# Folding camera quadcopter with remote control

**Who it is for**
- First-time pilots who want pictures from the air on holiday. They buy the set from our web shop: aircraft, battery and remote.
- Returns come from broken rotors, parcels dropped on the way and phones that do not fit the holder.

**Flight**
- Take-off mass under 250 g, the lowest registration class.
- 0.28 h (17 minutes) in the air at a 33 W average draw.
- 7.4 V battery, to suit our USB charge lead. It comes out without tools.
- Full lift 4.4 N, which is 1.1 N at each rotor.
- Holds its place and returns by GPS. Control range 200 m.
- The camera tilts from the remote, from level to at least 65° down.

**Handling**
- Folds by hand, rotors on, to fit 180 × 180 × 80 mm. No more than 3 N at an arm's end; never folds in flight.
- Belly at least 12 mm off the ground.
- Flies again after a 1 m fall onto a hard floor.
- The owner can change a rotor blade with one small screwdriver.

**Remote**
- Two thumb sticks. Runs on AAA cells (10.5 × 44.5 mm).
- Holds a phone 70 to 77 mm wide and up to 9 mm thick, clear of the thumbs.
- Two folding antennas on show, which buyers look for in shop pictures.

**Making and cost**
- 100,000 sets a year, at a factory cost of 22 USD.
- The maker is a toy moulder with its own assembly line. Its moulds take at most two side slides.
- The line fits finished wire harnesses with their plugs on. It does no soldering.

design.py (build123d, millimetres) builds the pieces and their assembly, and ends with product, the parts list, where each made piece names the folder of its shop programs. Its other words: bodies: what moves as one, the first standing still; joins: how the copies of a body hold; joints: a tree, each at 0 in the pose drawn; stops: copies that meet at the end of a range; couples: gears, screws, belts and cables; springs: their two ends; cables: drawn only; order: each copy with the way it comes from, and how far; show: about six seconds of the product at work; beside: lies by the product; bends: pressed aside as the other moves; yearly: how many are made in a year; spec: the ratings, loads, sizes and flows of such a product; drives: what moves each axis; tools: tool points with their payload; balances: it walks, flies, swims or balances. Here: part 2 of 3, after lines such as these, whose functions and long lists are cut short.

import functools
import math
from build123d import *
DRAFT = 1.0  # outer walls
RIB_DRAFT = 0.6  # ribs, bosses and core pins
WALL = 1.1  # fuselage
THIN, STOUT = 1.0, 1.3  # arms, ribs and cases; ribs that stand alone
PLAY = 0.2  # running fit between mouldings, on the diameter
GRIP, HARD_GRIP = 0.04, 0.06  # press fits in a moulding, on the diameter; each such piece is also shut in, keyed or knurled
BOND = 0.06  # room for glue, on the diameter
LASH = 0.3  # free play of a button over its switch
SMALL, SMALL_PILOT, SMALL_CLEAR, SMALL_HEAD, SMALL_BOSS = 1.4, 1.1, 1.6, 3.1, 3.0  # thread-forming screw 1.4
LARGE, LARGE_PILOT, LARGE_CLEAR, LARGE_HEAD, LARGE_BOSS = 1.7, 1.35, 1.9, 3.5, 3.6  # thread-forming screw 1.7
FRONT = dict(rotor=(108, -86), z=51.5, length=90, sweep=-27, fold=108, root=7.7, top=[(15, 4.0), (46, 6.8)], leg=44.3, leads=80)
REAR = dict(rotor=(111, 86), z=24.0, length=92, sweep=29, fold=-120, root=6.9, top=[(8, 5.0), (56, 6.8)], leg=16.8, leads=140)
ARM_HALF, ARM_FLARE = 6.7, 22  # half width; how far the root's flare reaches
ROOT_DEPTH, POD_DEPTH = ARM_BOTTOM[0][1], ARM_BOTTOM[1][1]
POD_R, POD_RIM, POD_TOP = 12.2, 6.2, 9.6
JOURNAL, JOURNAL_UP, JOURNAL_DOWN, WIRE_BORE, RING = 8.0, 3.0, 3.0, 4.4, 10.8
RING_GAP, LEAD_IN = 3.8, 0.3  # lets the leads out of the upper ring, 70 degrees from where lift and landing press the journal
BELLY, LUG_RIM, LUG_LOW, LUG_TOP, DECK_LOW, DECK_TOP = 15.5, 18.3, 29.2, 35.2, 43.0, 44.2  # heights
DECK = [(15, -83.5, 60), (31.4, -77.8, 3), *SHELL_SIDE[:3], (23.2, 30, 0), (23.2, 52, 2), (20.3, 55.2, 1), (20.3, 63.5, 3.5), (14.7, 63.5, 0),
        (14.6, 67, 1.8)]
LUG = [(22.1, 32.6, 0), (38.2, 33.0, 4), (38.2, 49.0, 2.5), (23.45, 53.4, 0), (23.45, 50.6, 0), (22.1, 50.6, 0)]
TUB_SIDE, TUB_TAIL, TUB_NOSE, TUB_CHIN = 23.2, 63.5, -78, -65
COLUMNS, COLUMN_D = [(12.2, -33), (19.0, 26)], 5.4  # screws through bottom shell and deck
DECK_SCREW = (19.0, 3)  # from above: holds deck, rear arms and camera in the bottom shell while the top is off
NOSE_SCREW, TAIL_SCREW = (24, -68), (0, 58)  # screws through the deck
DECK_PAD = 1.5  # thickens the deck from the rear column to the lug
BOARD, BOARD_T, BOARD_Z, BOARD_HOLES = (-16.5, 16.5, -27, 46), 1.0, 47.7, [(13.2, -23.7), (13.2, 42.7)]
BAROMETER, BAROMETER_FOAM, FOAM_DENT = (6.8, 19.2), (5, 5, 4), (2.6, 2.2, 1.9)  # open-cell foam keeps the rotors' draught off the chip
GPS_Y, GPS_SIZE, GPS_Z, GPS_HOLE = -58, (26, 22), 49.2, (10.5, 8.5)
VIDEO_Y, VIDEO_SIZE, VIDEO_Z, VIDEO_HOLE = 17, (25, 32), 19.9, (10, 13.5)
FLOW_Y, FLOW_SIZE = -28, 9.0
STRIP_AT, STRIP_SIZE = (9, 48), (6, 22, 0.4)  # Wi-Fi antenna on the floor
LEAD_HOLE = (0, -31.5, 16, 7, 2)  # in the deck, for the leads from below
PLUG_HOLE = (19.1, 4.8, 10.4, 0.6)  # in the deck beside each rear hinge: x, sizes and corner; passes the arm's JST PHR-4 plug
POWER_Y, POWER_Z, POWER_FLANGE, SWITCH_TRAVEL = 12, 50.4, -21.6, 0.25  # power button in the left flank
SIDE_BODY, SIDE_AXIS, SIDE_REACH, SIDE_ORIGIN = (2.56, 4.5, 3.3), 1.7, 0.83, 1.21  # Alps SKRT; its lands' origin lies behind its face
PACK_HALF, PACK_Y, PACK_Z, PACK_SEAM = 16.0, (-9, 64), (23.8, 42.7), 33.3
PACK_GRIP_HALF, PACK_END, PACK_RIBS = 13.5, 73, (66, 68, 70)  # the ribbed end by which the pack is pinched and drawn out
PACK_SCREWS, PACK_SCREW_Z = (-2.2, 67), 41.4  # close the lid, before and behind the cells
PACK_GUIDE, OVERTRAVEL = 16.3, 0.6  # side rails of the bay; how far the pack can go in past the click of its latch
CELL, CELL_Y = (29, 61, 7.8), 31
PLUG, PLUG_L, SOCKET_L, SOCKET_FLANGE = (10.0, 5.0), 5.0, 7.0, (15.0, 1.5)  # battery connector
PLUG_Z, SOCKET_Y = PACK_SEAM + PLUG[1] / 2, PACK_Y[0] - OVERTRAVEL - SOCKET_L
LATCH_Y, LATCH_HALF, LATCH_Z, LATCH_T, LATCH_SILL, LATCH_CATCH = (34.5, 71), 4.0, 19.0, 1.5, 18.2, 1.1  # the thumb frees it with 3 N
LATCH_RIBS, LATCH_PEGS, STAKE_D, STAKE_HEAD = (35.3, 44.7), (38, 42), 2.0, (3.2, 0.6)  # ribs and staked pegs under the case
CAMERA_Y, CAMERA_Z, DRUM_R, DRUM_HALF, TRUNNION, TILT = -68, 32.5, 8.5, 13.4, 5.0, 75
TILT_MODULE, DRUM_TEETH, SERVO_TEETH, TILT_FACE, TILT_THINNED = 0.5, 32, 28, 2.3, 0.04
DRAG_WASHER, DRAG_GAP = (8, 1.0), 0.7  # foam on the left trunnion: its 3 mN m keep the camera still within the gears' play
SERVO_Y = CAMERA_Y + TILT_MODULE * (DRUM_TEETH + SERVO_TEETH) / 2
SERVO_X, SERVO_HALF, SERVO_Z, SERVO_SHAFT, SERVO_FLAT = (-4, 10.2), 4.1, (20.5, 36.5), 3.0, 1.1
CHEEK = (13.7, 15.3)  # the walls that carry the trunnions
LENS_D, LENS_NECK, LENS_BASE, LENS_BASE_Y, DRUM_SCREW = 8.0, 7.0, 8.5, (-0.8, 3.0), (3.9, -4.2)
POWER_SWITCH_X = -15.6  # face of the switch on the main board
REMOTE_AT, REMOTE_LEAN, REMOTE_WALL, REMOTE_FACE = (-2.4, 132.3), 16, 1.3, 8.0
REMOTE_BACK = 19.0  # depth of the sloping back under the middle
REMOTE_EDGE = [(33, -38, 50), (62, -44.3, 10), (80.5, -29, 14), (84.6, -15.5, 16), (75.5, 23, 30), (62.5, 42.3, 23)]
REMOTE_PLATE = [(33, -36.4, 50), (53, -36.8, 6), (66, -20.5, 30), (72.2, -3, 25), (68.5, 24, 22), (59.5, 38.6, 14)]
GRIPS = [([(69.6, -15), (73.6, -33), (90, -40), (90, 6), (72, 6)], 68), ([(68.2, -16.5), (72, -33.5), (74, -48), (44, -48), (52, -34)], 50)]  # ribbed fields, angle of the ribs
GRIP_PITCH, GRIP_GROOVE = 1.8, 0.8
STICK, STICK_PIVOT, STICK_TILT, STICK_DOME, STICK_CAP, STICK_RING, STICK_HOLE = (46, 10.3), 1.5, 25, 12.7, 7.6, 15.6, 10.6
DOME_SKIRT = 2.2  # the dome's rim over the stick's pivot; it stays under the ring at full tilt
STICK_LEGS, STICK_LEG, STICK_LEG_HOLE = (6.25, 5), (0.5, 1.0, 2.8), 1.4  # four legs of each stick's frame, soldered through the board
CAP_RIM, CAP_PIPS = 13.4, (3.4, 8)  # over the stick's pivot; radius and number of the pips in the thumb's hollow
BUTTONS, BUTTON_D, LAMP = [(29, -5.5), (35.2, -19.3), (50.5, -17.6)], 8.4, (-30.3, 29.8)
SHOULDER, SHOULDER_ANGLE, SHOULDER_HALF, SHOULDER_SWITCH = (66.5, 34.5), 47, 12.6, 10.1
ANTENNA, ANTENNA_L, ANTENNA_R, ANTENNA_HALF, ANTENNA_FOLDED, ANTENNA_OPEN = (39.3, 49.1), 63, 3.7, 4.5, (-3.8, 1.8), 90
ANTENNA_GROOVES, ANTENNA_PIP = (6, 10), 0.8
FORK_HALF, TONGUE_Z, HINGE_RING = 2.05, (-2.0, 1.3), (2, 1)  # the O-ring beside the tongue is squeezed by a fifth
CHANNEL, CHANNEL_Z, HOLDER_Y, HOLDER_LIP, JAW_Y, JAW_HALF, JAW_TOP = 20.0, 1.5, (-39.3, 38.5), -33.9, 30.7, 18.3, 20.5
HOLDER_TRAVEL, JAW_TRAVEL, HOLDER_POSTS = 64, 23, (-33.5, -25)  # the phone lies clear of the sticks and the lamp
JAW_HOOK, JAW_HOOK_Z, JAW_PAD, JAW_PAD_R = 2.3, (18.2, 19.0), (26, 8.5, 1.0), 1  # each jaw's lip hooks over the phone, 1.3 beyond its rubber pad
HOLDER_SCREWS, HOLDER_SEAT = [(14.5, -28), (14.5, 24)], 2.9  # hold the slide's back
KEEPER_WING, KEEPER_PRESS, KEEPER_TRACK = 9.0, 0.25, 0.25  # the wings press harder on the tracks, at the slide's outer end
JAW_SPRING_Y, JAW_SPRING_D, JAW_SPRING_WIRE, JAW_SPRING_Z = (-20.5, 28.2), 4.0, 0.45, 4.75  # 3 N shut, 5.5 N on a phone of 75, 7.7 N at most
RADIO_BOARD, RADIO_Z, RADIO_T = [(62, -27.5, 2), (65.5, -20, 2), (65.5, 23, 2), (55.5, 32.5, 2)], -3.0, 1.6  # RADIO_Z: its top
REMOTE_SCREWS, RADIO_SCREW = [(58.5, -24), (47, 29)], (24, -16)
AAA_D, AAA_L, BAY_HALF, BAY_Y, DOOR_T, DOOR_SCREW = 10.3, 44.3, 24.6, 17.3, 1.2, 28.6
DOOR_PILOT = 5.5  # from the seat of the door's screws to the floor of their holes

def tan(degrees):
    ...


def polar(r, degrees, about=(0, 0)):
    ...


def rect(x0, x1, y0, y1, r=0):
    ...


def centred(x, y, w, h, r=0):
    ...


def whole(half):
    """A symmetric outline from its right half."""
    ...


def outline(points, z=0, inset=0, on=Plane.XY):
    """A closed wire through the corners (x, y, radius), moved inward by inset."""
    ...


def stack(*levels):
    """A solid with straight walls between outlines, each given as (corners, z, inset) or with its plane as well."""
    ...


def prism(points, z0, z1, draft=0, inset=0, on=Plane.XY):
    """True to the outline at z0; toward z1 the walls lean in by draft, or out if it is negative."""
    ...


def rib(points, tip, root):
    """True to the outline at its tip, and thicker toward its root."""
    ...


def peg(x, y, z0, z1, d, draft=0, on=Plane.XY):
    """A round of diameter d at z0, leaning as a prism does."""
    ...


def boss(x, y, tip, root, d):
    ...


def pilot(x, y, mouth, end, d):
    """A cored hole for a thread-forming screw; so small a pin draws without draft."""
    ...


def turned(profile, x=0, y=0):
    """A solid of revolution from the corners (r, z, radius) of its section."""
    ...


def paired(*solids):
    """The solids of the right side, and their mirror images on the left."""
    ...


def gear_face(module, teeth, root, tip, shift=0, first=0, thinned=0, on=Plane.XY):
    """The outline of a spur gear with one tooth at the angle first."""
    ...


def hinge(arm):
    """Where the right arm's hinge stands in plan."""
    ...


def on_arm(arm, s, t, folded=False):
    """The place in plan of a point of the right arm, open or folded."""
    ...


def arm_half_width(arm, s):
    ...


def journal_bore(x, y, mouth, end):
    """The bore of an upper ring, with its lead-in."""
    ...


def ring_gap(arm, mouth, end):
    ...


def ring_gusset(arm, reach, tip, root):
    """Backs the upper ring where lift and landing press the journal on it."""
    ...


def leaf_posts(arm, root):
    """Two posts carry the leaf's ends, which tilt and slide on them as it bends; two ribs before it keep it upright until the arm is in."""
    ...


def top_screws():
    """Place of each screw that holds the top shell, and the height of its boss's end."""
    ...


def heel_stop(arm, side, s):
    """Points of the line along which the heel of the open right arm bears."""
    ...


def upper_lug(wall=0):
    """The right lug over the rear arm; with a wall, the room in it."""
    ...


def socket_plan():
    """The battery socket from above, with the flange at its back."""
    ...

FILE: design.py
def make_deck():
    (fx, fy), (rx, ry) = hinge(FRONT), hinge(REAR)
    riser = lambda inner, outer, less: rect(inner, outer, LUG[0][1] + less, LUG[-1][1] - less)
    with BuildPart() as ear:  # riser and lug
        add([upper_lug(), stack((riser(22.2, TUB_SIDE + 0.2, 0.12), LUG_TOP - 1.5, 0), (riser(22.0, TUB_SIDE, 0), DECK_LOW, 0))])
        webs = [rect(rx + 0.2, rx + 1.8, LUG[0][1], ry + 11), rect(rx, 39, ry - 2, ry + 2)]  # tie the ring to the walls
        add(upper_lug(WALL).cut(boss(rx, ry, LUG_LOW, LUG_TOP, RING), ring_gusset(REAR, 10, LUG_LOW, LUG_TOP),
                                *[rib(web, LUG_LOW, LUG_TOP) for web in webs]).solids(), mode=Mode.SUBTRACT)
        add([journal_bore(rx, ry, LUG_LOW, LUG_TOP - WALL), ring_gap(REAR, LUG_LOW - 1, LUG_TOP - WALL)], mode=Mode.SUBTRACT)
        add([stack((rect(21.3, 22.7, y - 0.5, y + 0.5), LUG_TOP - WALL, 0), (rect(17.2, 22.7, y - 0.6, y + 0.6), DECK_LOW, 0))
             for y in (ry - 6, ry + 6)])
        hook = lambda x: [(x - 1.7, 29.5), (x, 29.5), (x, LUG[0][1] + 0.15), (22.8, LUG[0][1] + 0.15), (22.8, LUG[0][1] + 1.5),
                          (x - 1.7, LUG[0][1] + 1.5)]
        add(stack((hook(21.98), LUG_LOW + 0.2, 0), (hook(22), DECK_LOW, -0.25)))  # hooks behind the bottom shell's wall, against the stop's twist
    flank = lambda s, more: on_arm(FRONT, s, arm_half_width(FRONT, s) + more, True)
    stop = heel_stop(FRONT, 1, (8.8, 10.7))
    cheek = [*stop, flank(8, 1.25), flank(ARM_FLARE, 1.15), flank(36, 1.15), flank(36, 0.02), flank(ARM_FLARE, 0.02), flank(8, 0.1)]
    pocket = prism(cheek, FRONT["z"], DECK_LOW + 0.5, -RIB_DRAFT)  # the folded arm lies along this wall, and the open arm's heel bears on its end
    pocket_top = prism(cheek, FRONT["z"], FRONT["z"] + 4, RIB_DRAFT)
    posts = leaf_posts(FRONT, DECK_LOW + 0.5)
    with BuildPart() as deck:
        add(prism(whole(DECK), DECK_LOW, DECK_TOP))
        add(paired(ear.part, pocket, pocket_top, *posts, peg(fx, fy, DECK_LOW + 0.5, FRONT["z"] - ROOT_DEPTH - PLAY, RING),
                   *[stack((rect(x - 1.2, x, y - 0.5, y + 0.5), FRONT["z"] + 2, 0), (rect(x - 10, x, y - 0.7, y + 0.7), DECK_TOP, 0))
                     for x, y in (flank(s, 0.6) for s in (27, 31, 35))],  # gussets behind the stop
                   rib(rect(19, 33.2, -58.6, -57.6), FRONT["z"] + 3.5, DECK_LOW + 0.5),  # closes the pocket toward the nose
                   *[boss(x, y, BOARD_Z, DECK_LOW + 0.5, LARGE_BOSS) for x, y in BOARD_HOLES],
                   rib(centred(BOARD[1] - 2.5, POWER_Y, 4, STOUT), BOARD_Z, DECK_LOW + 0.5),
                   rib(rect(CHEEK[0], CHEEK[1], CAMERA_Y - TRUNNION / 2 + 0.1, CAMERA_Y + TRUNNION / 2 - 0.1),
                       CAMERA_Z + TRUNNION / 2 + PLAY / 2, DECK_LOW + 0.5),
                   prism(centred(12.95, 61, THIN, 4), DECK_LOW + 0.5, DECK_TOP + 1.5),  # with the pad's edge, locates the top shell
                   prism([(14.5, 21), (22.3, 21), (21.9, 37), (17, 37), (17, 46), (14.5, 46)], DECK_LOW + 0.5, DECK_TOP + DECK_PAD)))
        add([*[boss(way * GPS_HOLE[0], GPS_Y + way * GPS_HOLE[1], GPS_Z, DECK_LOW + 0.5, SMALL_BOSS) for way in (1, -1)],
             *[boss(-way * GPS_HOLE[0], GPS_Y + way * GPS_HOLE[1], GPS_Z, DECK_LOW + 0.5, 2.4) for way in (1, -1)],
             peg(*TAIL_SCREW, DECK_LOW + 0.5, DECK_TOP + 1.8, LARGE_HEAD + 2.2),
             rib(centred(SERVO_X[0] + 0.6, SERVO_Y, STOUT, 7), SERVO_Z[1], DECK_LOW + 0.5),
             rib(centred(SERVO_X[1] - 3, SERVO_Y, STOUT, 7), SERVO_Z[1], DECK_LOW + 0.5),  # hold the servo down
             rib(centred(0, SOCKET_Y + SOCKET_FLANGE[1] / 2, *[size + 2 * STOUT for size in SOCKET_FLANGE]), PLUG_Z - PLUG[1] / 2,
                 DECK_LOW + 0.5),  # channel round the battery socket's flange: takes the push and the pull of the pack's plug
             rib(rect(-24.1, -23.05, POWER_Y - 2.9, POWER_Y + 2.9), POWER_Z - 1.5, DECK_LOW + 0.5),  # with the fork behind it, guides the power button
             rib(centred(-19.4, POWER_Y, STOUT, 5), POWER_Z + 1,
                 DECK_LOW + 0.5).cut(prism(centred(-19.4, POWER_Y, 3, 2 + PLAY), POWER_Z - 1.1, POWER_Z + 2))])
        add(prism(socket_plan(), DECK_TOP + 0.1, PLUG_Z - PLUG[1], -RIB_DRAFT, -0.03), mode=Mode.SUBTRACT)
        add(paired(peg(fx, fy, DECK_LOW - 1, 50, JOURNAL + PLAY), peg(*DECK_SCREW, DECK_LOW - 1, DECK_TOP + 1, LARGE_CLEAR),
                   prism(centred(PLUG_HOLE[0], ry, *PLUG_HOLE[1:]), DECK_LOW - 1, DECK_TOP + 2),
                   *[pilot(x, y, BOARD_Z, DECK_LOW, SMALL_PILOT) for x, y in BOARD_HOLES]), mode=Mode.SUBTRACT)
        add([*[peg(x, y, DECK_LOW - 0.1, z + 0.1, LARGE_CLEAR) for x, y, z in top_screws()],
             peg(*TAIL_SCREW, DECK_LOW - 0.1, DECK_TOP + 0.6, LARGE_HEAD),
             *[pilot(way * GPS_HOLE[0], GPS_Y + way * GPS_HOLE[1], GPS_Z, DECK_TOP + 0.5, SMALL_PILOT) for way in (1, -1)],
             prism(centred(*LEAD_HOLE), DECK_LOW - 1, DECK_TOP + 1)], mode=Mode.SUBTRACT)
    return deck.part


def tub_outline(nose):
    """At the nose the flank stands where the folded rear pod comes to rest on it."""
    cheek = on_arm(REAR, REAR["length"], 0, True)[0] - POD_R - 0.02 + (DECK_LOW - REAR["z"]) * tan(DRAFT)
    return whole([(cheek, nose, 2), (cheek, -39, 12), (21.6, -15, 30), (TUB_SIDE + 0.3, 30, 40), (TUB_SIDE + 0.3, 52.2, 2), (20.3, 55.6, 0.6),
                  (20.3, TUB_TAIL, 3.5)])


def tub_skin(wall=0):
    """The outer body of the bottom shell; with a wall, the room in it. The tall sides are a tenth thicker than the floor."""
    top, chin = DECK_LOW + (1 if wall else 0), 1.5 * wall
    with BuildPart() as skin:
        add(prism(tub_outline(TUB_NOSE), top, BELLY + wall, DRAFT, 1.1 * wall + (DECK_LOW - top) * tan(DRAFT)))
        add(prism([(TUB_NOSE - 2 + chin, 29), (TUB_CHIN + 2 + chin, BELLY - 1.8), (TUB_NOSE - 3, BELLY - 1.8), (TUB_NOSE - 3, 29)], -25, 25,
                  on=Plane.YZ), mode=Mode.SUBTRACT)
    return skin.part


def lower_lug(wall=0):
    """The right tray under the rear arm; with a wall, the room in it."""
    return prism([(20, LUG[0][1], 0), *LUG[1:3], (20, LUG[-1][1], 0)], LUG_RIM + (1 if wall else 0), BELLY + wall, DRAFT, wall)


def tub_gaps():
    """Openings of the bottom shell that run up to its rim: over the lugs, and for the battery."""
    ry = hinge(REAR)[1]
    stop = heel_stop(REAR, -1, (8.4, 12.5))
    heel = [*stop, (20.5, LUG[-1][1]), (26, LUG[-1][1]), (26, stop[0][1])]
    lug = [rib(rect(21, 45, LUG[0][1] - 0.15, LUG[-1][1] + 0.03), LUG_LOW, DECK_LOW + 1), rib(heel, REAR["z"] - 0.2, LUG_LOW + 1),
           rib(rect(21.7, 26, ry - 5.7, ry + 5.6), LUG_RIM, LUG_LOW + 1)]
    mouth = whole([(PACK_HALF + 0.2, 60), (PACK_HALF + 0.2, TUB_TAIL - 1), (PACK_HALF + 1.4, TUB_TAIL + 0.2), (PACK_HALF + 1.4, 70)])  # with a lead-in
    return [*paired(*lug), rib(mouth, PACK_Z[0] - 0.1, DECK_LOW + 1),
            rib(rect(-LATCH_HALF - 1.4, LATCH_HALF + 1.4, 60, 70), LATCH_SILL, PACK_Z[0])]


def camera_gap():
    """As wide as the cheeks at the tilt axis."""
    return prism(rect(-CHEEK[0], CHEEK[0], -90, CAMERA_Y + 7), 10, 50, -RIB_DRAFT, (CAMERA_Z - 10) * tan(RIB_DRAFT))


def make_bottom_shell():
    rx, ry = hinge(REAR)
    floor, root = BELLY + WALL, BELLY + 0.5
    posts = leaf_posts(REAR, root)
    pocket = lambda points, top: rib(points, top, root)
    with BuildPart() as room:
        add(tub_skin(WALL))
        add(paired(*posts, *[boss(x, y, DECK_LOW + 1, root, COLUMN_D) for x, y in (*COLUMNS, DECK_SCREW)],
                   *[pocket(centred(x + 3, y, 5, 4.2), DECK_LOW + 1) for x, y in (COLUMNS[1], DECK_SCREW)],
                   pocket(centred(COLUMNS[0][0] + 5, COLUMNS[0][1], 6, STOUT), DECK_LOW - 4),  # tie the columns to the wall
                   pocket(rect(CHEEK[0], 17.5, CAMERA_Y - 4.2, CAMERA_Y + 4.2), CAMERA_Z + 4),
                   pocket(rect(12, 18, TUB_NOSE, TUB_NOSE + 1.8), DECK_LOW + 1),  # blunt end of the cheek
                   pocket(rect(13.5, 13.5 + STOUT, -6, 61), PACK_Z[0]),  # battery rail
                   pocket(rect(CHEEK[0] + 0.1, 17.5, SERVO_Y - 0.6, SERVO_Y + 0.6), CAMERA_Z + 2),  # keeps the servo's gear on its shaft
                   pocket(rect(PACK_GUIDE - 0.05, PACK_GUIDE + STOUT, -3.5, 58.5), PACK_Z[0] + 3.5),  # side rail, all along the bay
                   *[pocket(rect(PACK_GUIDE, 23, y, y + STOUT), 38) for y in (-4, 58)]), mode=Mode.SUBTRACT)  # battery guides
        add([*[boss(way * VIDEO_HOLE[0], VIDEO_Y + way * VIDEO_HOLE[1], VIDEO_Z, root, SMALL_BOSS) for way in (1, -1)],
             *[boss(-way * VIDEO_HOLE[0], VIDEO_Y + way * VIDEO_HOLE[1], VIDEO_Z, root, 2.4) for way in (1, -1)],
             pocket(rect(SERVO_X[0] - STOUT, SERVO_X[1] + STOUT, SERVO_Y - SERVO_HALF - STOUT, SERVO_Y + SERVO_HALF + STOUT), SERVO_Z[0] + 3),
             pocket(rect(-17, 17, CAMERA_Y + 7.1, CAMERA_Y + 7.1 + STOUT), 26),  # bulkhead behind the camera
             pocket(centred(0, FLOW_Y, FLOW_SIZE + 2.3, FLOW_SIZE + 2.3), floor + 2.5)], mode=Mode.SUBTRACT)
    with BuildPart() as shell:
        add([tub_skin(), *paired(lower_lug())])
        tray = lower_lug(WALL).cut(prism(rect(10, TUB_SIDE + 0.4, 0, 70), 0, 30), peg(rx, ry, root, LUG_RIM, RING),
                                   prism(rect(20, 40, ry - 1.5, ry + 1.5), root, LUG_RIM - 0.3),
                                   prism(centred(rx, ry, WALL, 24), root, LUG_RIM - 0.3))
        add([room.part, *paired(*tray.solids())], mode=Mode.SUBTRACT)
        add([*tub_gaps(), camera_gap(), *paired(peg(rx, ry, 10, 20, JOURNAL + PLAY))], mode=Mode.SUBTRACT)
        half = TRUNNION / 2 + PLAY / 2
        add(paired(prism([(CAMERA_Y - half, CAMERA_Z - half, half - 0.05), (CAMERA_Y + half, CAMERA_Z - half, half - 0.05),
                          (CAMERA_Y + half + 0.1, 40), (CAMERA_Y - half - 0.1, 40)], 12, CHEEK[1] + 0.4, on=Plane.YZ),
                   *[peg(x, y, 30, 50, LARGE_CLEAR) for x, y in COLUMNS],
                   *[boss(x, y, DECK_LOW - 1.3, 10, LARGE_HEAD - 0.1) for x, y in COLUMNS],
                   pilot(*DECK_SCREW, DECK_LOW + 0.1, DECK_LOW - 5.5, LARGE_PILOT), boss(*DECK_SCREW, DECK_LOW - 6.6, 10, LARGE_HEAD - 0.3)), mode=Mode.SUBTRACT)
        add([prism(rect(*SERVO_X, SERVO_Y - SERVO_HALF, SERVO_Y + SERVO_HALF), SERVO_Z[0], 30, 0, -0.05),
             rib(rect(SERVO_X[0] + 0.2, SERVO_X[1] - 0.2, SERVO_Y - SERVO_HALF + 0.6, SERVO_Y + SERVO_HALF - 0.6), floor, SERVO_Z[0] + 1),
             prism(centred(0, FLOW_Y, FLOW_SIZE + 0.1, FLOW_SIZE + 0.1), floor, 25), peg(0, FLOW_Y, 10, 20, 5), peg(*TAIL_SCREW, 10, 20, 4.4),
             *[pilot(way * VIDEO_HOLE[0], VIDEO_Y + way * VIDEO_HOLE[1], VIDEO_Z, BELLY + 0.9, SMALL_PILOT) for way in (1, -1)]],
            mode=Mode.SUBTRACT)
        with BuildSketch(Plane.XY.offset(BELLY)):  # vents under the video board
            with Locations((0, VIDEO_Y)), GridLocations(0, 3.6, 1, 6):
                SlotOverall(15, 1.6)
        extrude(amount=WALL + 0.1, mode=Mode.SUBTRACT)
    return shell.part


# ---------------------------------------------------------------- camera, in the frame of its tilt axis
def drum_skin(side, wall=0):
    """Half of the camera's drum with its snout; with a wall, the room in it."""
    start, end = -side * (1 if wall else 0), side * ((DRUM_HALF - TILT_FACE if side > 0 else CHEEK[0] - DRAG_GAP) - wall)
    snout = prism(rect(-10.5, -4, -5.3, 5.3, 1.5), start, side * (6.5 - wall), DRAFT, 3.2 if wall else 0, Plane.YZ)
    drum = peg(0, 0, start, end, 2 * (DRUM_R - wall), DRAFT, Plane.YZ)
    return drum if wall else drum.fuse(snout)


def camera_gaps(side):
    """The seat of the lens, the notch for its square base, and the slit for the flat cable."""
    notch = rect(-LENS_BASE_Y[1] - 0.05, -LENS_BASE_Y[0] + 0.05, -1, 1)
    return [peg(0, 0, 4, 12, LENS_D - GRIP, on=Plane.XZ), prism(notch, side * (LENS_BASE / 2 + 0.05), 0, -RIB_DRAFT, on=Plane.YZ),
            prism(rect(6, 10, -0.8, 0.8), -side, side * 2.9, on=Plane.YZ)]


def make_camera_half(side):
    """The right half carries the tilt gear and takes the screw."""
    end = DRUM_HALF if side > 0 else DRAG_GAP - CHEEK[0]
    with BuildPart() as room:
        add(drum_skin(side, THIN))
        if side > 0:
            add([peg(0, 0, 9, DRUM_HALF - THIN, 12.4, on=Plane.YZ), peg(0, 0, 9, CHEEK[1] - 1, TRUNNION - 2 * WALL, on=Plane.YZ)])  # hollows the gear
        add([peg(*DRUM_SCREW, 0, end, SMALL_BOSS if side > 0 else SMALL_HEAD + 2, -RIB_DRAFT, Plane.YZ),
             peg(1.3 * DRUM_SCREW[0], 1.3 * DRUM_SCREW[1], 0, end, 4.6 if side > 0 else 5.4, -RIB_DRAFT, Plane.YZ),  # joins the boss to the wall
             prism(rect(-2, -1, -9, 9), side * (LENS_BASE / 2 + 0.05), side * CHEEK[1], -RIB_DRAFT, on=Plane.YZ),  # keeps the lens head upright
             prism(rect(-9, 2.2, -0.55, 0.55), side * (LENS_NECK / 2 + 0.1), side * CHEEK[1], -RIB_DRAFT, on=Plane.YZ)],
            mode=Mode.SUBTRACT)  # its notch holds the lens head fore and aft
    with BuildPart() as half:
        add([drum_skin(side), peg(0, 0, side * 10.5, side * (CHEEK[1] + 0.2), TRUNNION, on=Plane.YZ)])
        if side > 0:
            add(peg(0, 0, DRUM_HALF - 0.5, CHEEK[0] - 0.04, TRUNNION + 2, on=Plane.YZ))  # the drag washer presses this collar on the right cheek
            pitch = TILT_MODULE * DRUM_TEETH / 2
            extrude(gear_face(TILT_MODULE, DRUM_TEETH, pitch - 1.25 * TILT_MODULE, pitch + 0.6 * TILT_MODULE, thinned=TILT_THINNED,
                              on=Plane.YZ.offset(DRUM_HALF - TILT_FACE)), TILT_FACE, (1, 0, 0))
        add(room.part, mode=Mode.SUBTRACT)
        add(camera_gaps(side), mode=Mode.SUBTRACT)
        if side > 0:
            add(peg(*DRUM_SCREW, 0, 4.6, SMALL_PILOT, on=Plane.YZ), mode=Mode.SUBTRACT)
        else:
            add([peg(*DRUM_SCREW, 0, -2, SMALL_CLEAR, on=Plane.YZ), peg(*DRUM_SCREW, -WALL, end - 1, SMALL_HEAD - 0.1, -RIB_DRAFT, Plane.YZ)],
                mode=Mode.SUBTRACT)
    return half.part


def make_lens_head():
    with BuildPart() as head:
        add([prism(centred(0, 0, LENS_BASE, LENS_BASE, 0.5), *LENS_BASE_Y, on=Plane.XZ), peg(0, 0, LENS_BASE_Y[1], 6, LENS_NECK, on=Plane.XZ),
             peg(0, 0, 6, 10.2, LENS_D, on=Plane.XZ)])
        add(peg(0, 0, 10.2, 9.4, 6, 60, Plane.XZ), mode=Mode.SUBTRACT)
    return head.part


def servo_shaft(less):
    return peg(0, 0, SERVO_X[1] - 2, DRUM_HALF, SERVO_SHAFT - less, on=Plane.YZ) & prism(rect(-2, 2, -2, SERVO_FLAT - less / 2), 0, 20,
                                                                                         on=Plane.YZ)


def make_servo_case():
    with BuildPart() as case:
        add(prism(rect(-SERVO_HALF, SERVO_HALF, SERVO_Z[0] - CAMERA_Z, SERVO_Z[1] - CAMERA_Z, 0.5), *SERVO_X, on=Plane.YZ))
        add(peg(0, 0, SERVO_X[1] - 2.05, SERVO_X[1], SERVO_SHAFT + 0.06, on=Plane.YZ), mode=Mode.SUBTRACT)
    return case.part


def make_servo_output():
    with BuildPart() as output:
        add([servo_shaft(0), peg(0, 0, SERVO_X[1] - 2, SERVO_X[1] + 0.5, SERVO_SHAFT, on=Plane.YZ)])
    return output.part


def make_servo_gear():
    pitch = TILT_MODULE * SERVO_TEETH / 2
    with BuildPart() as gear:
        extrude(gear_face(TILT_MODULE, SERVO_TEETH, pitch - 1.25 * TILT_MODULE, pitch + TILT_MODULE, first=180 / SERVO_TEETH, thinned=TILT_THINNED,
                          on=Plane.YZ.offset(DRUM_HALF - TILT_FACE + 0.2)), TILT_FACE - 0.2, (1, 0, 0))
        with BuildSketch(Plane.YZ.offset(DRUM_HALF)):
            Circle(pitch - 1.9)
            Circle(2.7, mode=Mode.SUBTRACT)
        extrude(amount=-1, mode=Mode.SUBTRACT)
        add(servo_shaft(GRIP), mode=Mode.SUBTRACT)
    return gear.part


# ---------------------------------------------------------------- battery
def pack_plan():
    return whole([(PACK_HALF, PACK_Y[0], 2), (PACK_HALF, PACK_Y[1], 1.7), (PACK_GRIP_HALF, PACK_Y[1], 0.4), (PACK_GRIP_HALF, PACK_END, 2)])


def pack_skin(side, wall=0):
    """The case under the seam (side -1) or its lid; with a wall, the room in it."""
    end, points = PACK_Z[side > 0] - side * wall, pack_plan()
    return stack((points, PACK_SEAM - side * (1 if wall else 0), wall), (points, end - side * 0.4, wall + 0.15), (points, end, wall + 0.5))


def pack_ribs(side):
    return paired(*[peg(PACK_GRIP_HALF - 0.2, y, PACK_SEAM, PACK_Z[side > 0] - side, 1.4, DRAFT) for y in PACK_RIBS])


def plug_notch():
    return rib(centred(0, PACK_Y[0], PLUG[0] + 0.1, 4), PLUG_Z + PLUG[1] / 2, PACK_SEAM)


def pack_step(high, inset):
    """The step at the seam: the case's tongue, or the room for it in the lid."""
    return prism(pack_plan(), PACK_SEAM, PACK_SEAM + high, 0, inset)


def make_battery_case(staked=True):
    """Two pegs pass through the latch and are staked over it; as moulded they are as much longer as their heads take."""
    seat, (head_d, head_h), top = LATCH_Z + LATCH_T, STAKE_HEAD, PACK_SCREW_Z - WALL
    with BuildPart() as case:
        add([pack_skin(-1), pack_step(0.6, THIN / 2), *pack_ribs(-1),
             *[boss(0, y, seat, PACK_Z[0] + 0.5, STAKE_D + 0.7) for y in LATCH_PEGS],
             *[rib(centred(0, y, 2 * LATCH_HALF, THIN), seat, PACK_Z[0] + 0.5) for y in LATCH_RIBS]])
        add([peg(0, y, LATCH_Z, seat, STAKE_D) for y in LATCH_PEGS])
        add([peg(0, y, LATCH_Z, LATCH_Z - head_h, head_d) if staked else peg(0, y, LATCH_Z, LATCH_Z - head_h * (head_d / STAKE_D) ** 2, STAKE_D)
             for y in LATCH_PEGS])
        add([pack_skin(-1, THIN), plug_notch()], mode=Mode.SUBTRACT)
        add(paired(*[prism(rect(10.5, PACK_HALF - THIN / 2, y, y + THIN), PACK_Z[0] + 0.8, PACK_Z[0] + THIN + 2.8)
                     for y in (PACK_Y[0] + 1.95, PACK_Y[0] + 4.05)]))  # slot of the protection board
        add([boss(0, y, top, PACK_Z[0] + 0.5, SMALL_BOSS) for y in PACK_SCREWS])
        add([pilot(0, y, top, top - 4.2, SMALL_PILOT) for y in PACK_SCREWS], mode=Mode.SUBTRACT)
    return case.part


def make_battery_lid():
    """The finger lies behind its ridge while the thumb lifts the latch: one pinch frees the pack and draws it out."""
    with BuildPart() as lid:
        add([pack_skin(1), *pack_ribs(1), prism(centred(0, PACK_END - 1.5, 22, 1.4, 0.6), PACK_Z[1] - 0.2, PACK_Z[1] + 0.8, 10)])
        add([pack_skin(1, THIN), pack_step(0.65, THIN / 2 - 0.05), plug_notch()], mode=Mode.SUBTRACT)
        add([peg(0, y, PACK_SCREW_Z - WALL, PACK_Z[1] - 0.5, SMALL_HEAD + 2 * THIN) for y in PACK_SCREWS])
        add([hole for y in PACK_SCREWS for hole in (peg(0, y, PACK_SCREW_Z, 45, SMALL_HEAD), peg(0, y, PACK_SEAM, 45, SMALL_CLEAR))], mode=Mode.SUBTRACT)
    return lid.part


def make_battery_latch():
    """Its barb stands behind the tail wall; the thumb lifts the tab, as far as the case."""
    catch, low, top = 61.8, LATCH_SILL - LATCH_CATCH, LATCH_Z + LATCH_T
    with BuildPart() as latch:
        add(prism(rect(-LATCH_HALF, LATCH_HALF, *LATCH_Y, 1), LATCH_Z, top))
        add([prism([(catch - 5.4, LATCH_Z), (catch - 0.6, low), (catch, low), (catch, LATCH_Z)], way * 1.6, way * 2.9, on=Plane.YZ)
             for way in (1, -1)])
        add([prism(centred(0, LATCH_Y[1] - back, 6, 1.2), LATCH_Z, LATCH_Z - 0.7) for back in (0.8, 3.2)])
        add([peg(0, y, LATCH_Z, top, STAKE_D + 0.15) for y in LATCH_PEGS], mode=Mode.SUBTRACT)
    return latch.part


def make_battery_cell():
    with BuildPart() as cell:
        Box(*CELL, align=(Align.CENTER, Align.CENTER, Align.MIN))
        fillet(cell.edges().filter_by(Axis.Y), 2)
    return cell.part


def make_battery_plug():
    """Protection board with the pack's keyed plug."""
    with BuildPart() as plug:
        add([prism(rect(-12, 12, PACK_Y[0] + 3, PACK_Y[0] + 4), PACK_Z[0] + THIN, PACK_Z[1] - THIN - 0.1),
             prism(rect(-PLUG[0] / 2, PLUG[0] / 2, PACK_Y[0] - PLUG_L, PACK_Y[0] + 3), PLUG_Z - PLUG[1] / 2, PLUG_Z + PLUG[1] / 2)])
        add([prism(centred(x, PACK_Y[0] + 4.7, 5, 1.4), 33, 38) for x in (-7, 7)])
    return plug.part


def make_battery_socket():
    """Hangs under the main board, into which its legs are soldered; its flange slides into the deck's channel."""
    low, face, bay = PLUG_Z - PLUG[1] / 2 - 1, SOCKET_Y + SOCKET_L, centred(0, PLUG_Z, *PLUG)
    with BuildPart() as socket:
        add(stack((socket_plan(), low, LEAD_IN), (socket_plan(), low + LEAD_IN, 0), (socket_plan(), BOARD_Z, 0)))
        add(stack(*[(bay, -y, inset, Plane.XZ) for y, inset in ((face - PLUG_L, 0), (face - 0.6, 0), (face, -0.6))]), mode=Mode.SUBTRACT)
    return socket.part


# ---------------------------------------------------------------- boards, modules and switches
def board_holes():
    return [(way * x, y) for x, y in BOARD_HOLES for way in (1, -1)]


def make_main_board():
    with BuildPart() as board:
        add(prism(rect(*BOARD, 2), 0, BOARD_T))
        with Locations(*board_holes()):
            Hole(SMALL_CLEAR / 2, 2 * BOARD_T)
    return board.part


def make_barometer_foam():
    """As it lies, dented by the barometer. It is glued to the board at its rim, so that the chip's port stays open."""
    with BuildPart() as foam:
        with BuildSketch():
            Rectangle(*BAROMETER_FOAM[:2])
        extrude(amount=BAROMETER_FOAM[2])
        with BuildSketch():
            Rectangle(*FOAM_DENT[:2])
        extrude(amount=FOAM_DENT[2], mode=Mode.SUBTRACT)
    return foam.part


def make_module(size, hole, chips):
    """A bought board with two screw holes and the blocks (x, y, w, d, h) that stand on it."""
    with BuildPart() as module:
        add(prism(centred(0, 0, *size, 1), 0, 1))
        add([prism(centred(x, y, w, d), 1, 1 + h) for x, y, w, d, h in chips])
        with Locations((hole[0], hole[1]), (-hole[0], -hole[1])):
            Hole(SMALL_CLEAR / 2, 2)
    return module.part


def make_strip_antenna():
    with BuildPart() as strip:
        add(prism(centred(0, 0, *STRIP_SIZE[:2], 0.5), 0, STRIP_SIZE[2]))
    return strip.part


def make_flow_camera():
    with BuildPart() as flow:
        add([prism(centred(0, 0, FLOW_SIZE, FLOW_SIZE), 0, 4.5), peg(0, 0, 0, -0.9, 4.6)])
    return flow.part


def socket_size(pitch, pins):
    """JST PH at pitch 2, JST SH at pitch 1: length, width, height."""
    return ((pins - 1) * pitch + 3.9, 4.5, 6.0) if pitch > 1 else ((pins - 1) * pitch + 3, 2.9, 4.25)


def make_socket(pitch, pins):
    length, width, high = socket_size(pitch, pins)
    with BuildPart() as socket:
        add(prism(centred(0, 0, length, width), 0, high))
        add(prism(centred(0, 0, length - 1, width - 1), 1.2, high), mode=Mode.SUBTRACT)
        add(prism(centred(0, width / 2, pitch, 1.1), 2, high), mode=Mode.SUBTRACT)  # key
    return socket.part


def make_plug(pitch, pins):
    length, width, high = socket_size(pitch, pins)
    with BuildPart() as plug:
        add([prism(centred(0, 0, length - 1 + GRIP, width - 1), 1.2, high + 0.6),
             prism(centred(0, width / 2 - 0.5, pitch - 0.1, 0.9), 2.1, high + 0.6)])
    return plug.part


def make_side_switch():
    """Side-push tactile switch Alps SKRT; its face is x = 0."""
    deep, wide, high = SIDE_BODY
    with BuildPart() as body:
        add(prism(rect(-deep, 0, -wide / 2, wide / 2), 0, high))
        add(prism(centred(0, SIDE_AXIS, 2.1, 1.3), -1 - SWITCH_TRAVEL, 0, on=Plane.YZ), mode=Mode.SUBTRACT)
    return body.part


def make_side_plunger():
    with BuildPart() as plunger:
        add(prism(centred(0, SIDE_AXIS, 2.0, 1.2), -1, SIDE_REACH, on=Plane.YZ))
    return plunger.part


def make_power_button():
    with BuildPart() as button:
        add([prism(centred(0, 0, 6, 2.8, 0.6), POWER_FLANGE - 1, POWER_FLANGE - 3.3, on=Plane.YZ),
             prism(centred(0, 0, 8.4, 4.6, 0.6), POWER_FLANGE - 1.05, POWER_FLANGE, on=Plane.YZ),
             prism(centred(0, 0, 2, 2), POWER_FLANGE, POWER_SWITCH_X - SIDE_REACH, RIB_DRAFT, on=Plane.YZ)])
    return button.part


# ---------------------------------------------------------------- remote control
def back_plane(lift=0):
    """The remote's sloping back, or a plane that lies lift inside it."""
    return Plane((0, 0, lift / math.cos(math.radians(REMOTE_LEAN)) - REMOTE_BACK), (1, 0, 0), (0, tan(REMOTE_LEAN), 1))


def on_back(points, lift, inset):
    """A level for stack that lies in the sloping back and looks like points in plan."""
    return [(p[0], p[1] / math.cos(math.radians(REMOTE_LEAN)), *p[2:]) for p in points], 0, inset, back_plane(lift)


def back_z(y, lift=0):
    return back_plane(lift).origin.Z - y * tan(REMOTE_LEAN)


def back_layer(low, high):
    return prism(centred(0, 0, 200, 140), low, high, on=back_plane())


def remote_top_skin(wall=0, sunk=0):
    """The outer body of the front shell; with a wall, the room in it."""
    blend = lambda f: whole([tuple(a + (b - a) * f for a, b in zip(p, q)) for p, q in zip(REMOTE_EDGE, REMOTE_PLATE)])
    return stack((blend(0), -1 if wall or sunk else 0, wall), (blend(0), 2.6 - 0.4 * wall - sunk, wall + 0.1),
                 (blend(0.4), 5.9 - 0.75 * wall - sunk, 0.8 * wall + 0.1), (blend(1), REMOTE_FACE - wall - sunk, 0.4 * wall))


def grip_grooves():
    """Fine grooves in the two sloping fields of the right grip."""
    grooves = []
    for field, angle in GRIPS:
        with BuildSketch() as stripes:
            with Locations(Location((70, -24, 0), angle)), GridLocations(0, GRIP_PITCH, 1, 24):
                Rectangle(80, GRIP_GROOVE)
            add(Face(outline(field)), mode=Mode.INTERSECT)
            add(Face(outline(whole(REMOTE_EDGE), 0, 0.5)), mode=Mode.INTERSECT)
            add(Face(outline(whole(REMOTE_PLATE), 0, -1.2)), mode=Mode.SUBTRACT)
        grooves += [Solid.extrude(face.translate((0, 0, 2)), (0, 0, 7)) for face in stripes.faces() if face.area > 1]
    return Compound(grooves).cut(remote_top_skin(sunk=0.35)).solids()


def shoulder_frame():
    """x points out through the right shoulder button."""
    return Plane((*SHOULDER, 0), (*polar(1, SHOULDER_ANGLE), 0), (0, 0, 1))


def seam_gaps():
    """Windows that the two shells share: shoulder buttons and antenna bases."""
    return paired(prism(rect(-8, 5, -SHOULDER_HALF - 0.1, SHOULDER_HALF + 0.1), -2.1, 2.1, on=shoulder_frame()),
                  prism(centred(ANTENNA[0], 42, 6.1, 4), -2, 2))


def holder_channel(wall=0):
    return prism(rect(-CHANNEL, CHANNEL, -50, 50), CHANNEL_Z - wall, 14, -RIB_DRAFT, -wall)


def face_buttons():
    return [(way * x, y) for x, y in BUTTONS for way in (1, -1)]

def make_remote_front():
    inner = REMOTE_FACE - REMOTE_WALL
    with BuildPart() as room:
        add(remote_top_skin(REMOTE_WALL))
        add([holder_channel(1.2), *paired(*[boss(x, y, RADIO_Z, 9, LARGE_BOSS) for x, y in (*REMOTE_SCREWS, RADIO_SCREW)])], mode=Mode.SUBTRACT)
    with BuildPart() as shell:
        add(remote_top_skin())
        add(paired(*grip_grooves()), mode=Mode.SUBTRACT)
        add(paired(turned([(0, inner + 0.5), (STICK_RING, inner + 0.5), (STICK_RING, REMOTE_FACE + 0.2), (STICK_HOLE + 1.3, 10.4, 0.8),
                           (0, 10.4)], *STICK),
                   *[boss(x, y, RADIO_Z, 9, LARGE_BOSS) & prism(centred(x, y, 9, 9), RADIO_Z, 1) for x, y in (*REMOTE_SCREWS, RADIO_SCREW)]))
        add([room.part, holder_channel(), *seam_gaps()], mode=Mode.SUBTRACT)
        under, out = CHANNEL_Z - 1.2, sum(HOLDER_POSTS) / 2 + HOLDER_TRAVEL
        add(paired(prism([(out - 9, under), (out - 6, under - KEEPER_TRACK), (out + 3, under - KEEPER_TRACK), (out + 4, under)], KEEPER_WING - 1,
                         KEEPER_WING + 1, on=Plane.YZ)))  # tracks for the keeper's wings
        add([*paired(turned([(0, inner - 0.2), (STICK_DOME + 1.2, inner - 0.2), (STICK_HOLE, 9.4), (STICK_HOLE, 11), (0, 11)], *STICK),
                     *[pilot(x, y, RADIO_Z, RADIO_Z + 5.6, LARGE_PILOT) for x, y in (*REMOTE_SCREWS, RADIO_SCREW)]),
             *[peg(x, y, inner - 0.1, 9, BUTTON_D + PLAY) for x, y in face_buttons()], peg(*LAMP, inner - 0.1, 9, 3.2),
             prism(rect(-1.9, 1.9, HOLDER_POSTS[0] - LARGE_BOSS / 2 - 0.02, HOLDER_POSTS[1] + HOLDER_TRAVEL + LARGE_BOSS / 2 + 0.02, 1.8), 0,
                   2)], mode=Mode.SUBTRACT)
    return shell.part


def remote_back_skin(wall=0):
    """The outer body of the back shell; with a wall, the room in it."""
    edge = whole(REMOTE_EDGE)
    return stack((edge, 1 if wall else 0, wall - (0.03 if wall else 0)), on_back(edge, 3.6 + 0.4 * wall, 0.9 + wall),
                 on_back(edge, 1.1 + 0.75 * wall, 2.4 + 0.8 * wall), on_back(edge, wall, 5.2 + 0.4 * wall))


def cell_places():
    """Middle of each AAA cell as (y, z)."""
    pitch = (AAA_D + 0.2) * math.cos(math.radians(REMOTE_LEAN))
    return [(BAY_Y + k * pitch, back_z(BAY_Y + k * pitch, DOOR_T + 0.15 + AAA_D / 2)) for k in (-1, 0, 1)]


def cell_bay(wall=0):
    return prism(centred(0, BAY_Y, 2 * BAY_HALF, 30.8, 0.5), -4, -34, -RIB_DRAFT, -wall) & back_layer(-1, DOOR_T + 0.3 + AAA_D + wall)


def door_outline():
    return centred(0, BAY_Y, 2 * DOOR_SCREW + 7, 34, 2)


def door_seat():
    """Height of the faces on which the door's two screws bear."""
    return back_z(BAY_Y) + 2.2


def contact_tab(way, y, less=0):
    return prism(centred(way * (BAY_HALF - 0.6), y, 1.0, 3.0), back_z(y, 9), back_z(y, DOOR_T + AAA_D + 2.6), 0, less)


def contact_places():
    """Side and y of each contact's tab: minus, plus and the two bridges."""
    (y0, _), (y1, _), (y2, _) = cell_places()
    return [(-1, y0), (1, y2), (1, (y0 + y1) / 2), (-1, (y1 + y2) / 2)]


def make_remote_back():
    under = RADIO_Z - RADIO_T
    with BuildPart() as room:
        add(remote_back_skin(REMOTE_WALL))
        add([cell_bay(REMOTE_WALL), prism(door_outline(), -4, -34, 0, -REMOTE_WALL - 0.1) & back_layer(-1, DOOR_T + REMOTE_WALL),
             *paired(*[boss(x, y, under, -34, COLUMN_D + 0.2) for x, y in REMOTE_SCREWS],
                     boss(DOOR_SCREW, BAY_Y, door_seat() + 2.2, -34, 7.6), boss(DOOR_SCREW, BAY_Y, door_seat() + DOOR_PILOT + WALL, -34, SMALL_BOSS))],
            mode=Mode.SUBTRACT)
    with BuildPart() as shell:
        add(remote_back_skin())
        add([room.part, *seam_gaps()], mode=Mode.SUBTRACT)
        add([cell_bay(), prism(door_outline(), -4, -34, 0, -0.1) & back_layer(-1, DOOR_T)], mode=Mode.SUBTRACT)
        add([*paired(*[peg(x, y, under, under - 2, LARGE_CLEAR) for x, y in REMOTE_SCREWS],
                     *[boss(x, y, under - 1.3, -34, LARGE_HEAD) for x, y in REMOTE_SCREWS],
                     peg(DOOR_SCREW, BAY_Y, door_seat() + 1, -34, 5.4), peg(DOOR_SCREW, BAY_Y, door_seat(), door_seat() + DOOR_PILOT, SMALL_PILOT)),
             *[contact_tab(way, y, GRIP / 2) for way, y in contact_places()]], mode=Mode.SUBTRACT)
    return shell.part


def make_cell_door():
    with BuildPart() as door:
        add(prism(door_outline(), -4, -34) & back_layer(0, DOOR_T))
        add(paired(peg(DOOR_SCREW, BAY_Y, door_seat() + 1, -34, 5.2) & back_layer(0.5, 9)))
        add(paired(peg(DOOR_SCREW, BAY_Y, door_seat(), -34, SMALL_HEAD), peg(DOOR_SCREW, BAY_Y, door_seat() + 2, -34, SMALL_CLEAR)),
            mode=Mode.SUBTRACT)
    return door.part


def make_aaa_cell():
    """IEC LR03."""
    with BuildPart() as cell:
        add(turned([(0, 0), (AAA_D / 2 - 0.4, 0), (AAA_D / 2, 0.5), (AAA_D / 2, AAA_L - 1.7), (AAA_D / 2 - 0.4, AAA_L - 1.2),
                    (1.85, AAA_L - 1.2), (1.85, AAA_L), (0, AAA_L)]))
    return cell.part


def make_cell_contact(index, poles):
    """Plated plate with a tab; poles: for each cell that it touches, a coil (-1) or a pip (+1)."""
    way, tab_y = contact_places()[index]
    face, pip = BAY_HALF - 0.5, 0.7
    with BuildPart() as contact:
        add(contact_tab(way, tab_y))
        spots = [cell_places()[k] for k in poles]
        add(prism([(y + dy, back_z(y + dy, lift))
                   for (y, _), dy, lift in ((spots[0], -4.2, 2.2), (spots[-1], 4.2, 2.2), (spots[-1], 4.2, 11), (spots[0], -4.2, 11))],
                  way * face, way * (BAY_HALF - 0.1), on=Plane.YZ))
        for (y, z), pole in zip(spots, poles.values()):
            reach = pip if pole > 0 else 2 * face - AAA_L - pip
            add(peg(y, z, way * face, way * (face - reach), 3.6 if pole > 0 else 7, 25, Plane.YZ))
    return contact.part


def radio_holes():
    return [(way * x, y) for x, y in (*REMOTE_SCREWS, RADIO_SCREW) for way in (1, -1)]


def stick_legs():
    return [(u * STICK_LEGS[0], v * STICK_LEGS[1]) for u in (1, -1) for v in (1, -1)]


def make_radio_board():
    with BuildPart() as board:
        add(prism(whole([p[:2] for p in RADIO_BOARD]), 0, RADIO_T))
        with Locations(*radio_holes()):
            Hole(LARGE_CLEAR / 2, 2 * RADIO_T)
        with Locations(STICK, (-STICK[0], STICK[1])), Locations(*stick_legs()):
            Hole(STICK_LEG_HOLE / 2, 2 * RADIO_T)
    return board.part


def make_stick_unit():
    """Two-axis stick with its potentiometers and centring springs; the pivot is the origin."""
    low = RADIO_Z - STICK_PIVOT
    with BuildPart() as unit:
        add([prism(centred(0, 0, 13, 13, 1), low, 2.2), prism(centred(7.8, 0, 2.6, 8.5), low, 2.2), prism(centred(0, -7.8, 8.5, 2.6), low, 2.2)])
        add([prism(centred(x, y, *STICK_LEG[:2]), low, low - STICK_LEG[2]) for x, y in stick_legs()])
        Sphere(3.05, mode=Mode.SUBTRACT)
        add(peg(0, 0, 1.4, 3, 5.2, -36), mode=Mode.SUBTRACT)
    return unit.part


def make_stick_lever():
    with BuildPart() as lever:
        Sphere(3)
        add(peg(0, 0, 0, 10.5, 2.6))
    return lever.part


def dome_body(r, low):
    """A ball about the stick's pivot, cut off at the height low."""
    return Solid.make_sphere(r, angle1=math.degrees(math.asin(low / r)))


def make_stick_dome():
    """The front shell's ring keeps it on its lever."""
    with BuildPart() as dome:
        add(dome_body(STICK_DOME, DOME_SKIRT))
        add(dome_body(STICK_DOME - WALL, DOME_SKIRT - 1), mode=Mode.SUBTRACT)
        add([boss(0, 0, 6, STICK_DOME - 0.7, 4.8), peg(0, 0, STICK_DOME - 0.7, 15, 3.4)])
        add(peg(0, 0, 6, 10.5, 2.6 - GRIP), mode=Mode.SUBTRACT)
    return dome.part


def make_stick_cap():
    with BuildPart() as cap:
        add(turned([(0, 15), (1.7 + BOND / 2, 15), (1.7 + BOND / 2, 13.1), (2.8, 13.1), (2.8, 14.7), (STICK_CAP - 1.3, 14.7),
                    (STICK_CAP - 1.1, CAP_RIM), (STICK_CAP, CAP_RIM),
                    (STICK_CAP - 0.1, 15.4, 1), (4.8, 16.7, 1), (2.5, 16.1, 4), (0, 16.1)]))
        with PolarLocations(0, 24):  # thumb knurl
            add(stack(([(0, 16.3), (0.35, 17), (-0.35, 17)], 4.7, 0, Plane.YZ),
                      ([(0, 14.9), (0.6, 16), (-0.6, 16)], STICK_CAP + 0.2, 0, Plane.YZ)), mode=Mode.SUBTRACT)
        with PolarLocations(*CAP_PIPS):
            add(peg(0, 0, 16, 16.7, 1.0, 20))
    return cap.part


def make_face_button():
    seat, top = REMOTE_FACE - REMOTE_WALL - LASH, REMOTE_FACE + 1
    with BuildPart() as button:
        add(turned([(0, RADIO_Z + 5), (1.15, RADIO_Z + 5), (1.25, top - 1.2), (BUTTON_D / 2 - 1.1, top - 1.2), (BUTTON_D / 2 - 1.05, seat - 1),
                    (BUTTON_D / 2 + 0.9, seat - 1),
                    (BUTTON_D / 2 + 0.9, seat), (BUTTON_D / 2, seat), (BUTTON_D / 2, top - 0.1, 0.6), (0, top)]))
    return button.part


def make_top_switch():
    """Tactile switch 6 x 6 x 5, surface mount."""
    with BuildPart() as body:
        add([prism(centred(0, 0, 6, 6), 0, 3.5), *[prism(centred(0, y, 9, 0.7), 0, 0.3) for y in (-2.25, 2.25)]])
        add(peg(0, 0, 2.7 - SWITCH_TRAVEL, 4, 3.6), mode=Mode.SUBTRACT)
    return body.part


def make_top_plunger():
    with BuildPart() as plunger:
        add(peg(0, 0, 2.7, 5, 3.5))
    return plunger.part


def make_lamp():
    """3 mm LED on its spacer."""
    with BuildPart() as lamp:
        add(turned([(0, 0), (1.9, 0), (1.9, 7.2), (1.5, 7.2), (1.5, 10.8, 1.4), (0, 10.8)]))
    return lamp.part


def make_shoulder_button():
    """Drawn on the right; turned over, it serves on the left."""
    edge, frame = whole(REMOTE_EDGE), shoulder_frame()
    band = lambda outer, inner: prism(edge, -2, 2, 0, outer) - prism(edge, -3, 3, 0, inner)
    across = lambda y0, y1: prism(rect(-12, 6, y0, y1), -3, 3, on=frame)
    with BuildPart() as button:
        add(band(-2.2, 0.3) & across(-SHOULDER_HALF, SHOULDER_HALF))
        for way in (1, -1):  # legs that hook behind the wall
            add(band(0, 2.8) & across(*sorted((way * SHOULDER_HALF, way * (SHOULDER_HALF - 1.4)))))
            add(band(REMOTE_WALL + LASH, 2.8) & across(*sorted((way * (SHOULDER_HALF - 1), way * (SHOULDER_HALF + 1.2)))))
        add(prism(rect(SIDE_REACH - SHOULDER_SWITCH, 0.8, -0.9, 0.9), -2, 2, on=frame))
    return button.part


def both_ways(points, half):
    """A flat piece that is moulded in two halves about z = 0."""
    return stack((points, -half, half * tan(DRAFT)), (points, 0, 0), (points, half, half * tan(DRAFT)))


def antenna_fork(reach=6):
    """The gap of the fork and the hollow behind it."""
    return prism([(-6, 5), (0, 5), (0, ANTENNA_R - 1.05), (4, ANTENNA_R - 1.3), (13, ANTENNA_R - 1.3), (13.2, -6), (13.2, -reach - 1),
                  (-6, -reach - 1)], -FORK_HALF, FORK_HALF)


def make_antenna():
    r = ANTENNA_R
    with BuildPart() as antenna:
        add(both_ways([(-r, -r, r - 0.3), (7, -r, 2), (17, r - 2.3, 6), (ANTENNA_L - 2.6, r - 2.3), (ANTENNA_L - 1.8, r - 2.3 - ANTENNA_PIP, 0.4),
                       (ANTENNA_L, r - 2.3 - ANTENNA_PIP, 0.4), (ANTENNA_L, r, 0.4), (-r, r, r - 0.3)], ANTENNA_HALF))
        grooves = [[(x - 1.1, r + 0.3), (x - 0.4, r - 0.35), (x + 0.4, r - 0.35), (x + 1.1, r + 0.3)] for x in ANTENNA_GROOVES]
        add([stack((groove, -5, -0.09), (groove, 0, 0), (groove, 5, -0.09)) for groove in grooves], mode=Mode.SUBTRACT)
        add([antenna_fork(), peg(0, 0, -5, 5, 2 - GRIP)], mode=Mode.SUBTRACT)
    return antenna.part


def make_antenna_base():
    """About the antenna's pivot; its neck lies in the remote's wall."""
    wall = REMOTE_EDGE[-1][1] - ANTENNA[1]
    with BuildPart() as base:
        add([prism([(-ANTENNA_R, wall + 1), (2.5, wall + 1), (2.5, 2.5, 2.45), (-2.5, 2.5, 2.45), (-2.5, -0.03), (-ANTENNA_R, -0.03)],
                   *TONGUE_Z),
             both_ways(rect(-8, 8, wall + 0.02, wall + 1.5, 0.5), 4), prism(rect(-3, 3, wall - 2, wall + 0.5), -2, 2),
             prism(rect(-5, 5, wall - REMOTE_WALL - 1.3, wall - REMOTE_WALL - 0.12), -2, 2)])
        add(peg(0, 0, -3, 3, 2.1), mode=Mode.SUBTRACT)
    return base.part


def make_hinge_ring():
    """O-ring 2 x 1; its round cord is drawn with flats."""
    inner, outer, half = HINGE_RING[0] / 2, HINGE_RING[0] / 2 + HINGE_RING[1], HINGE_RING[1] / 2
    with BuildPart() as ring:
        add(turned([(inner, 0), (inner + 0.4, -half), (outer - 0.4, -half), (outer, 0), (outer - 0.4, half), (inner + 0.4, half)]))
    return ring.part


def make_antenna_pin():
    """Grooved pin ISO 8741 2 x 8; its grooves bite in one cheek of the fork, and are left off."""
    with BuildPart() as pin:
        add(peg(0, 0, 0, 8, 2))
        chamfer(pin.edges().filter_by(GeomType.CIRCLE), 0.2)
    return pin.part


def holder_room(low, inset=0):
    return prism(rect(-CHANNEL + 1.3, CHANNEL - 1.3, HOLDER_Y[0] + 1.2, 50), low, REMOTE_FACE - WALL, RIB_DRAFT, inset)


def jaw_throat(face, way, floor):
    """The room under the lip of a jaw that looks along way, in a right and a left half."""
    tip = face + way * (JAW_HOOK + 0.3)
    return [prism([(face, floor), (tip, floor), (tip, JAW_HOOK_Z[1]), (face, JAW_HOOK_Z[0])], 0, side * 30, -RIB_DRAFT, on=Plane.YZ) for side in (1, -1)]


def holder_screws():
    return [(way * x, y) for x, y in HOLDER_SCREWS for way in (1, -1)]


def make_holder():
    """The slide, with the phone's lower jaw."""
    low, half, ceiling, seat = CHANNEL_Z + 0.1, CHANNEL - 0.1, REMOTE_FACE - WALL, JAW_SPRING_D / 2 - 0.15
    with BuildPart() as holder:
        add([prism(rect(-half, half, *HOLDER_Y, 0.6), low, REMOTE_FACE, RIB_DRAFT),
             prism(rect(-half + 0.1, half - 0.1, HOLDER_Y[0] + 0.1, HOLDER_LIP + JAW_HOOK, 0.6), REMOTE_FACE, JAW_TOP, RIB_DRAFT)])
        add([holder_room(low - 1), prism(rect(-JAW_HALF - 0.2, JAW_HALF + 0.2, JAW_Y, 50), 0, 14)], mode=Mode.SUBTRACT)
        add(jaw_throat(HOLDER_LIP, 1, REMOTE_FACE), mode=Mode.SUBTRACT)
        pockets = [(5.4 * k - 2.15, 5.4 * k + 2.15, HOLDER_Y[0] + 1.3) for k in range(-3, 4)]
        add([prism(rect(*pocket, HOLDER_LIP + 1), JAW_TOP, JAW_TOP - 0.6) for pocket in pockets], mode=Mode.SUBTRACT)
        add([prism(rect(*pocket, HOLDER_LIP - 1.2), JAW_TOP - 0.6, REMOTE_FACE + 0.1, RIB_DRAFT) for pocket in pockets], mode=Mode.SUBTRACT)
        add([boss(x, y, HOLDER_SEAT + THIN, ceiling + 0.5, SMALL_BOSS) for x, y in holder_screws()])
        add([pilot(x, y, HOLDER_SEAT, ceiling + 0.1, SMALL_PILOT) for x, y in holder_screws()], mode=Mode.SUBTRACT)
        add([*[boss(0, y, CHANNEL_Z - 1.2, ceiling + 0.5, LARGE_BOSS - 0.04) for y in HOLDER_POSTS],
             rib(rect(-seat, seat, JAW_SPRING_Y[1], JAW_SPRING_Y[1] + 1.8), low + 1, ceiling + 0.5),
             *paired(rib(rect(8.25, 9.25, JAW_SPRING_Y[0] + JAW_TRAVEL + 0.03, JAW_Y - 0.5), low + 1, ceiling + 0.5))])
        add([peg(0, y, 0, 4, SMALL_PILOT) for y in HOLDER_POSTS], mode=Mode.SUBTRACT)
    return holder.part


def make_holder_back():
    low = CHANNEL_Z + 0.1
    with BuildPart() as back:
        add(prism(rect(-CHANNEL + 1.34, CHANNEL - 1.34, HOLDER_Y[0] + 1.24, HOLDER_Y[1]), low, low + 1))
        add([peg(x, y, low + 0.5, HOLDER_SEAT + THIN, SMALL_HEAD + 2 * THIN) for x, y in holder_screws()])
        add([peg(0, y, 0, 4, LARGE_BOSS + PLAY) for y in HOLDER_POSTS], mode=Mode.SUBTRACT)
        add([hole for x, y in holder_screws() for hole in (peg(x, y, 0, HOLDER_SEAT, SMALL_HEAD), peg(x, y, 0, 5, SMALL_CLEAR))], mode=Mode.SUBTRACT)
    return back.part


def make_holder_keeper():
    """Holds the slide in its channel; its two wings spring against the underside of the channel's floor."""
    top, middle = CHANNEL_Z - 1.2, sum(HOLDER_POSTS) / 2
    ridge = [(middle + y, top + z) for y, z in ((-3, -0.2), (-1.5, KEEPER_PRESS), (1.5, KEEPER_PRESS), (3, -0.2))]
    with BuildPart() as keeper:
        add(prism(centred(0, middle, 2 * KEEPER_WING + 1.6, 12, 1.5), top - 1.2, top - 0.2))
        add([*[peg(0, y, top - 0.2, top, LARGE_BOSS - 0.2) for y in HOLDER_POSTS],
             *paired(prism(ridge, KEEPER_WING - 0.6, KEEPER_WING + 0.6, on=Plane.YZ))])
        add([peg(0, y, -2, 2, SMALL_CLEAR) for y in HOLDER_POSTS], mode=Mode.SUBTRACT)
    return keeper.part


def jaw_hollows(less=0):
    """The spring's slot, and the pockets from below beside its end."""
    half = (JAW_SPRING_D + PLAY) / 2
    return [prism(rect(-half, half, JAW_SPRING_Y[0], JAW_Y - 0.3), REMOTE_FACE - WALL - 0.1, CHANNEL_Z, -RIB_DRAFT, less),
            *paired(prism(rect(3.2, 6.8, JAW_Y - JAW_HOOK, JAW_Y - 0.3), REMOTE_FACE - 2 * WALL - 0.1, CHANNEL_Z, -RIB_DRAFT, less))]


def make_jaw():
    low, high, tail = CHANNEL_Z + 1.2, REMOTE_FACE - WALL - 0.1, JAW_SPRING_Y[0]
    head = lambda front, lean: rect(-JAW_HALF, JAW_HALF, front, HOLDER_Y[1] - lean, 1.5)
    lip, lean = JAW_Y - JAW_HOOK, 2.6
    with BuildPart() as jaw:
        add(stack((head(lip, 0), low, 0), (head(lip, 0), REMOTE_FACE, 0.06), (head(lip, lean), JAW_TOP, 0.2)))
        add(jaw_throat(JAW_Y, -1, low - 1), mode=Mode.SUBTRACT)
        add(prism(whole([(10, tail - 2), (10, tail), (8.1, tail), (8.1, JAW_Y + 0.8)]), low, high, RIB_DRAFT))
        add([stack((head(JAW_Y, 0), low, 1.2), (head(JAW_Y, 0), REMOTE_FACE, 1.26), (head(JAW_Y, 0.85 * lean), JAW_TOP - 1.9, 1.38)),
             prism(head(lip, lean), JAW_TOP, JAW_TOP - 0.6, 0, 1.3), *jaw_hollows(),
             *paired(rib(rect(3.2, 6.8, tail, lip - 1.2), low + 1.1, high + 0.1))], mode=Mode.SUBTRACT)
    return jaw.part
